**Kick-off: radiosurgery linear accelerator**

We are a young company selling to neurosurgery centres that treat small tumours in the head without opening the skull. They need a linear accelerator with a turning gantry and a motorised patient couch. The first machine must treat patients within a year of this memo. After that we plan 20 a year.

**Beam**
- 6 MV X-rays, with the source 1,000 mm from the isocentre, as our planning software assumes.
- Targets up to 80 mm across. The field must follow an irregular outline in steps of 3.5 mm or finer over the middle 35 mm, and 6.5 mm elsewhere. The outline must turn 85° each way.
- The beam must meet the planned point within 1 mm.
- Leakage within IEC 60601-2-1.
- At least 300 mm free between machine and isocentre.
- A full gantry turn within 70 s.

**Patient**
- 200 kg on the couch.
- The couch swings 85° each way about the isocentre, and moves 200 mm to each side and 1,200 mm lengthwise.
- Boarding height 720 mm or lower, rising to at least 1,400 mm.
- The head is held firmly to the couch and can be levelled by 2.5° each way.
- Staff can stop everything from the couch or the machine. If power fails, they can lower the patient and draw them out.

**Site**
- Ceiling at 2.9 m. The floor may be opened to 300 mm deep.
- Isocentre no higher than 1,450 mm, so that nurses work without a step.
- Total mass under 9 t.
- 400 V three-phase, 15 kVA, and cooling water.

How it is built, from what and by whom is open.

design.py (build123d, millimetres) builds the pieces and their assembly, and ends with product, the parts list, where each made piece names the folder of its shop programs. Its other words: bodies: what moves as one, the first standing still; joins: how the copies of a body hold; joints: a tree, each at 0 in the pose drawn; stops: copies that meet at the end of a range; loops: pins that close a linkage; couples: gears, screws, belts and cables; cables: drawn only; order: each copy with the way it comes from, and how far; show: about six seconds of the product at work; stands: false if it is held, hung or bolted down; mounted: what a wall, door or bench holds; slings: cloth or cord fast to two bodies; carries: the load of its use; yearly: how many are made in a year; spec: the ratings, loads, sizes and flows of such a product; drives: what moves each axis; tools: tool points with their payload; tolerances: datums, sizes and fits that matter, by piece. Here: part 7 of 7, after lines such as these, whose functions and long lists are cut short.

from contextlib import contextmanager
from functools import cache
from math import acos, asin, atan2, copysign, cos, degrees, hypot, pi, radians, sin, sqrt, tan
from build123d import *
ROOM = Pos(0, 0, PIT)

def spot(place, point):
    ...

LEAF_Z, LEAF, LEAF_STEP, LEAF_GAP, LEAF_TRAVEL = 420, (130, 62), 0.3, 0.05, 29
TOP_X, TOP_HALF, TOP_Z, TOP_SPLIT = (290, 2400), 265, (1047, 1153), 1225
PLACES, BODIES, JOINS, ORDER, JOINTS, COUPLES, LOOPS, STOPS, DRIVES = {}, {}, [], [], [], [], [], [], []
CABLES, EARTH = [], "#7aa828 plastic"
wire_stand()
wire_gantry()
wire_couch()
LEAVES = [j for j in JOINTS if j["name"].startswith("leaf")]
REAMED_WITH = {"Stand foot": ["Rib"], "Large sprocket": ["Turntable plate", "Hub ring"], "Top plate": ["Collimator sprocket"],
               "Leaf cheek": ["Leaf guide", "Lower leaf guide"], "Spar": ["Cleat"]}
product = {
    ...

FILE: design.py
    # Rails, all from the power unit, which the terminal box feeds with 400 V, three phases and earth, 22 A.
    # Behind both contactors, and so cut by every stop button:
    #   400 V 16 A to the modulator (pulse cable to the transformer, thence by 60 kV cables to magnetron and gun);
    #   90 V 40 A to the servo rack: gantry and turntable motors 11 A peak each, lift motor 19 A peak, one cable each with brake and encoder cores;
    #   24 V 30 A to the servo rack: both slide motors 9 A peak, collimator motor 4 A peak, and all brake coils, 0.6 A each, the top's through the lock knob;
    #   24 V 6 A through the gantry's terminal box to the frequency control, 0.6 A with the tuner drive, and to the jaw board: four jaw motors 0.6 A peak with encoders,
    #   the jaw sensors, the field lamp 0.8 A, and on to both leaf boards, each of which feeds its camera and makes 5 V 3 A for its 26 leaf motors, 0.1 A each, on a lead with supply and bus.
    # Ahead of the contactors:
    #   400 V 2 A to the pump; 24 V 2 A to the four fans; 24 V 2 A to the rescue unit's charger;
    #   24 V 5 A, backed by the power unit's battery, to the interlock board, the dose monitor (500 V bias and a signal pair for each half of the dose chamber, on a cable of their own),
    #   the motion controller with its inputs for the limit switches, the five read heads and the wire sensor, the display board,
    #   the panel boards (thumbwheels, keys, end switches of the slides) and the pendant socket (lift switches, wire sensor, well lamp).
    # Stop circuit: stop boxes, couch buttons and the room's buttons lie in two closed loops. Each holds a force-guided relay on the interlock board, which holds itself
    #   and one contactor. Only the console's reset key, through the mirror contacts of both contactors, brings them in again. With the rails gone the brakes fall in.
    # Rescue: the cables of the lift motor, the top's motor and the pendant socket pass the rescue unit. With the 90 V rail gone, its changeover takes both motors from the rack.
    #   While the lock knob is held out, its battery, 48 V 20 A, lifts the top's brake and opens its clutch, so that the patient is drawn out by hand.
    #   While the key on the pendant socket is held, it lifts the lift's brake and drives the motor, downward only and at half speed, as far as the lower switches.
    # Beam circuit: door, water flow, water temperature, gas pressure, the field monitor and both dose channels lie in series with a third self-holding relay, which the console's
    #   beam key starts and which enables the modulator's trigger. The second dose channel and the timer also open its high voltage by a line of their own. An open door leaves the motions live.
    # Every axis is read twice, at the motor and on the link: the jaws by linear sensors, the leaves by a camera for each bank.
    #   The field monitor in the servo rack keeps its contact closed only while both readings of every jaw and leaf come in, and agree with the plan to 0.3.
    # Frequency: the waveguide's coupler gives the frequency control both waves by two coaxial leads, and a third cable runs the magnetron's tuner.
    # Earth wires run from the terminal box to studs on the stand, the gantry, the tub and the carriage. The stand's panels are earthed by their screws
    # Plugs, glands, hose nipples and the ties along each run aren't drawn
    "cables": CABLES,
    "order": ORDER,
    "tolerances": {"together": [[piece, mate] for piece, mates in REAMED_WITH.items() for mate in mates]},
    "tools": [{"on": "Head panel-1", "at": spot(ROOM, (700, 0, TOP_Z[1])), "payload_kg": 200}],
    "carries": [{"on": ["Head panel-1", "Middle panel-1", "Foot panel-1"], "newtons": 2000}],
    "show": [
        {"move": {"gantry": 110, "collimator": 30}, "seconds": 1.6},
        {"move": {"turntable": -90, "lift": -90, "lateral": 60, "longitudinal": 160}, "seconds": 1.4},
        {"move": {"lift": 0, "lateral": 0, "longitudinal": 0, "collimator": -40, **{f"jaw {n}": -8 for n in ("X1", "X2", "Y1", "Y2")},
                  **{j["name"]: round(-0.45 * (LEAF_TRAVEL - j["range"][1]), 1) for j in LEAVES}}, "seconds": 1},
        {"light": True, "move": {"gantry": 250}, "seconds": 2},
    ],
    "stands": False,
    "mounted": ["Base plate-1"],  # by eight M20 anchors in the pit's floor
    "spec": {"grams": 7_500_000, "volts": 400, "watts": 15000},  # an estimate: 6 to 7 t for stand and gantry, and 1 t for the couch
}
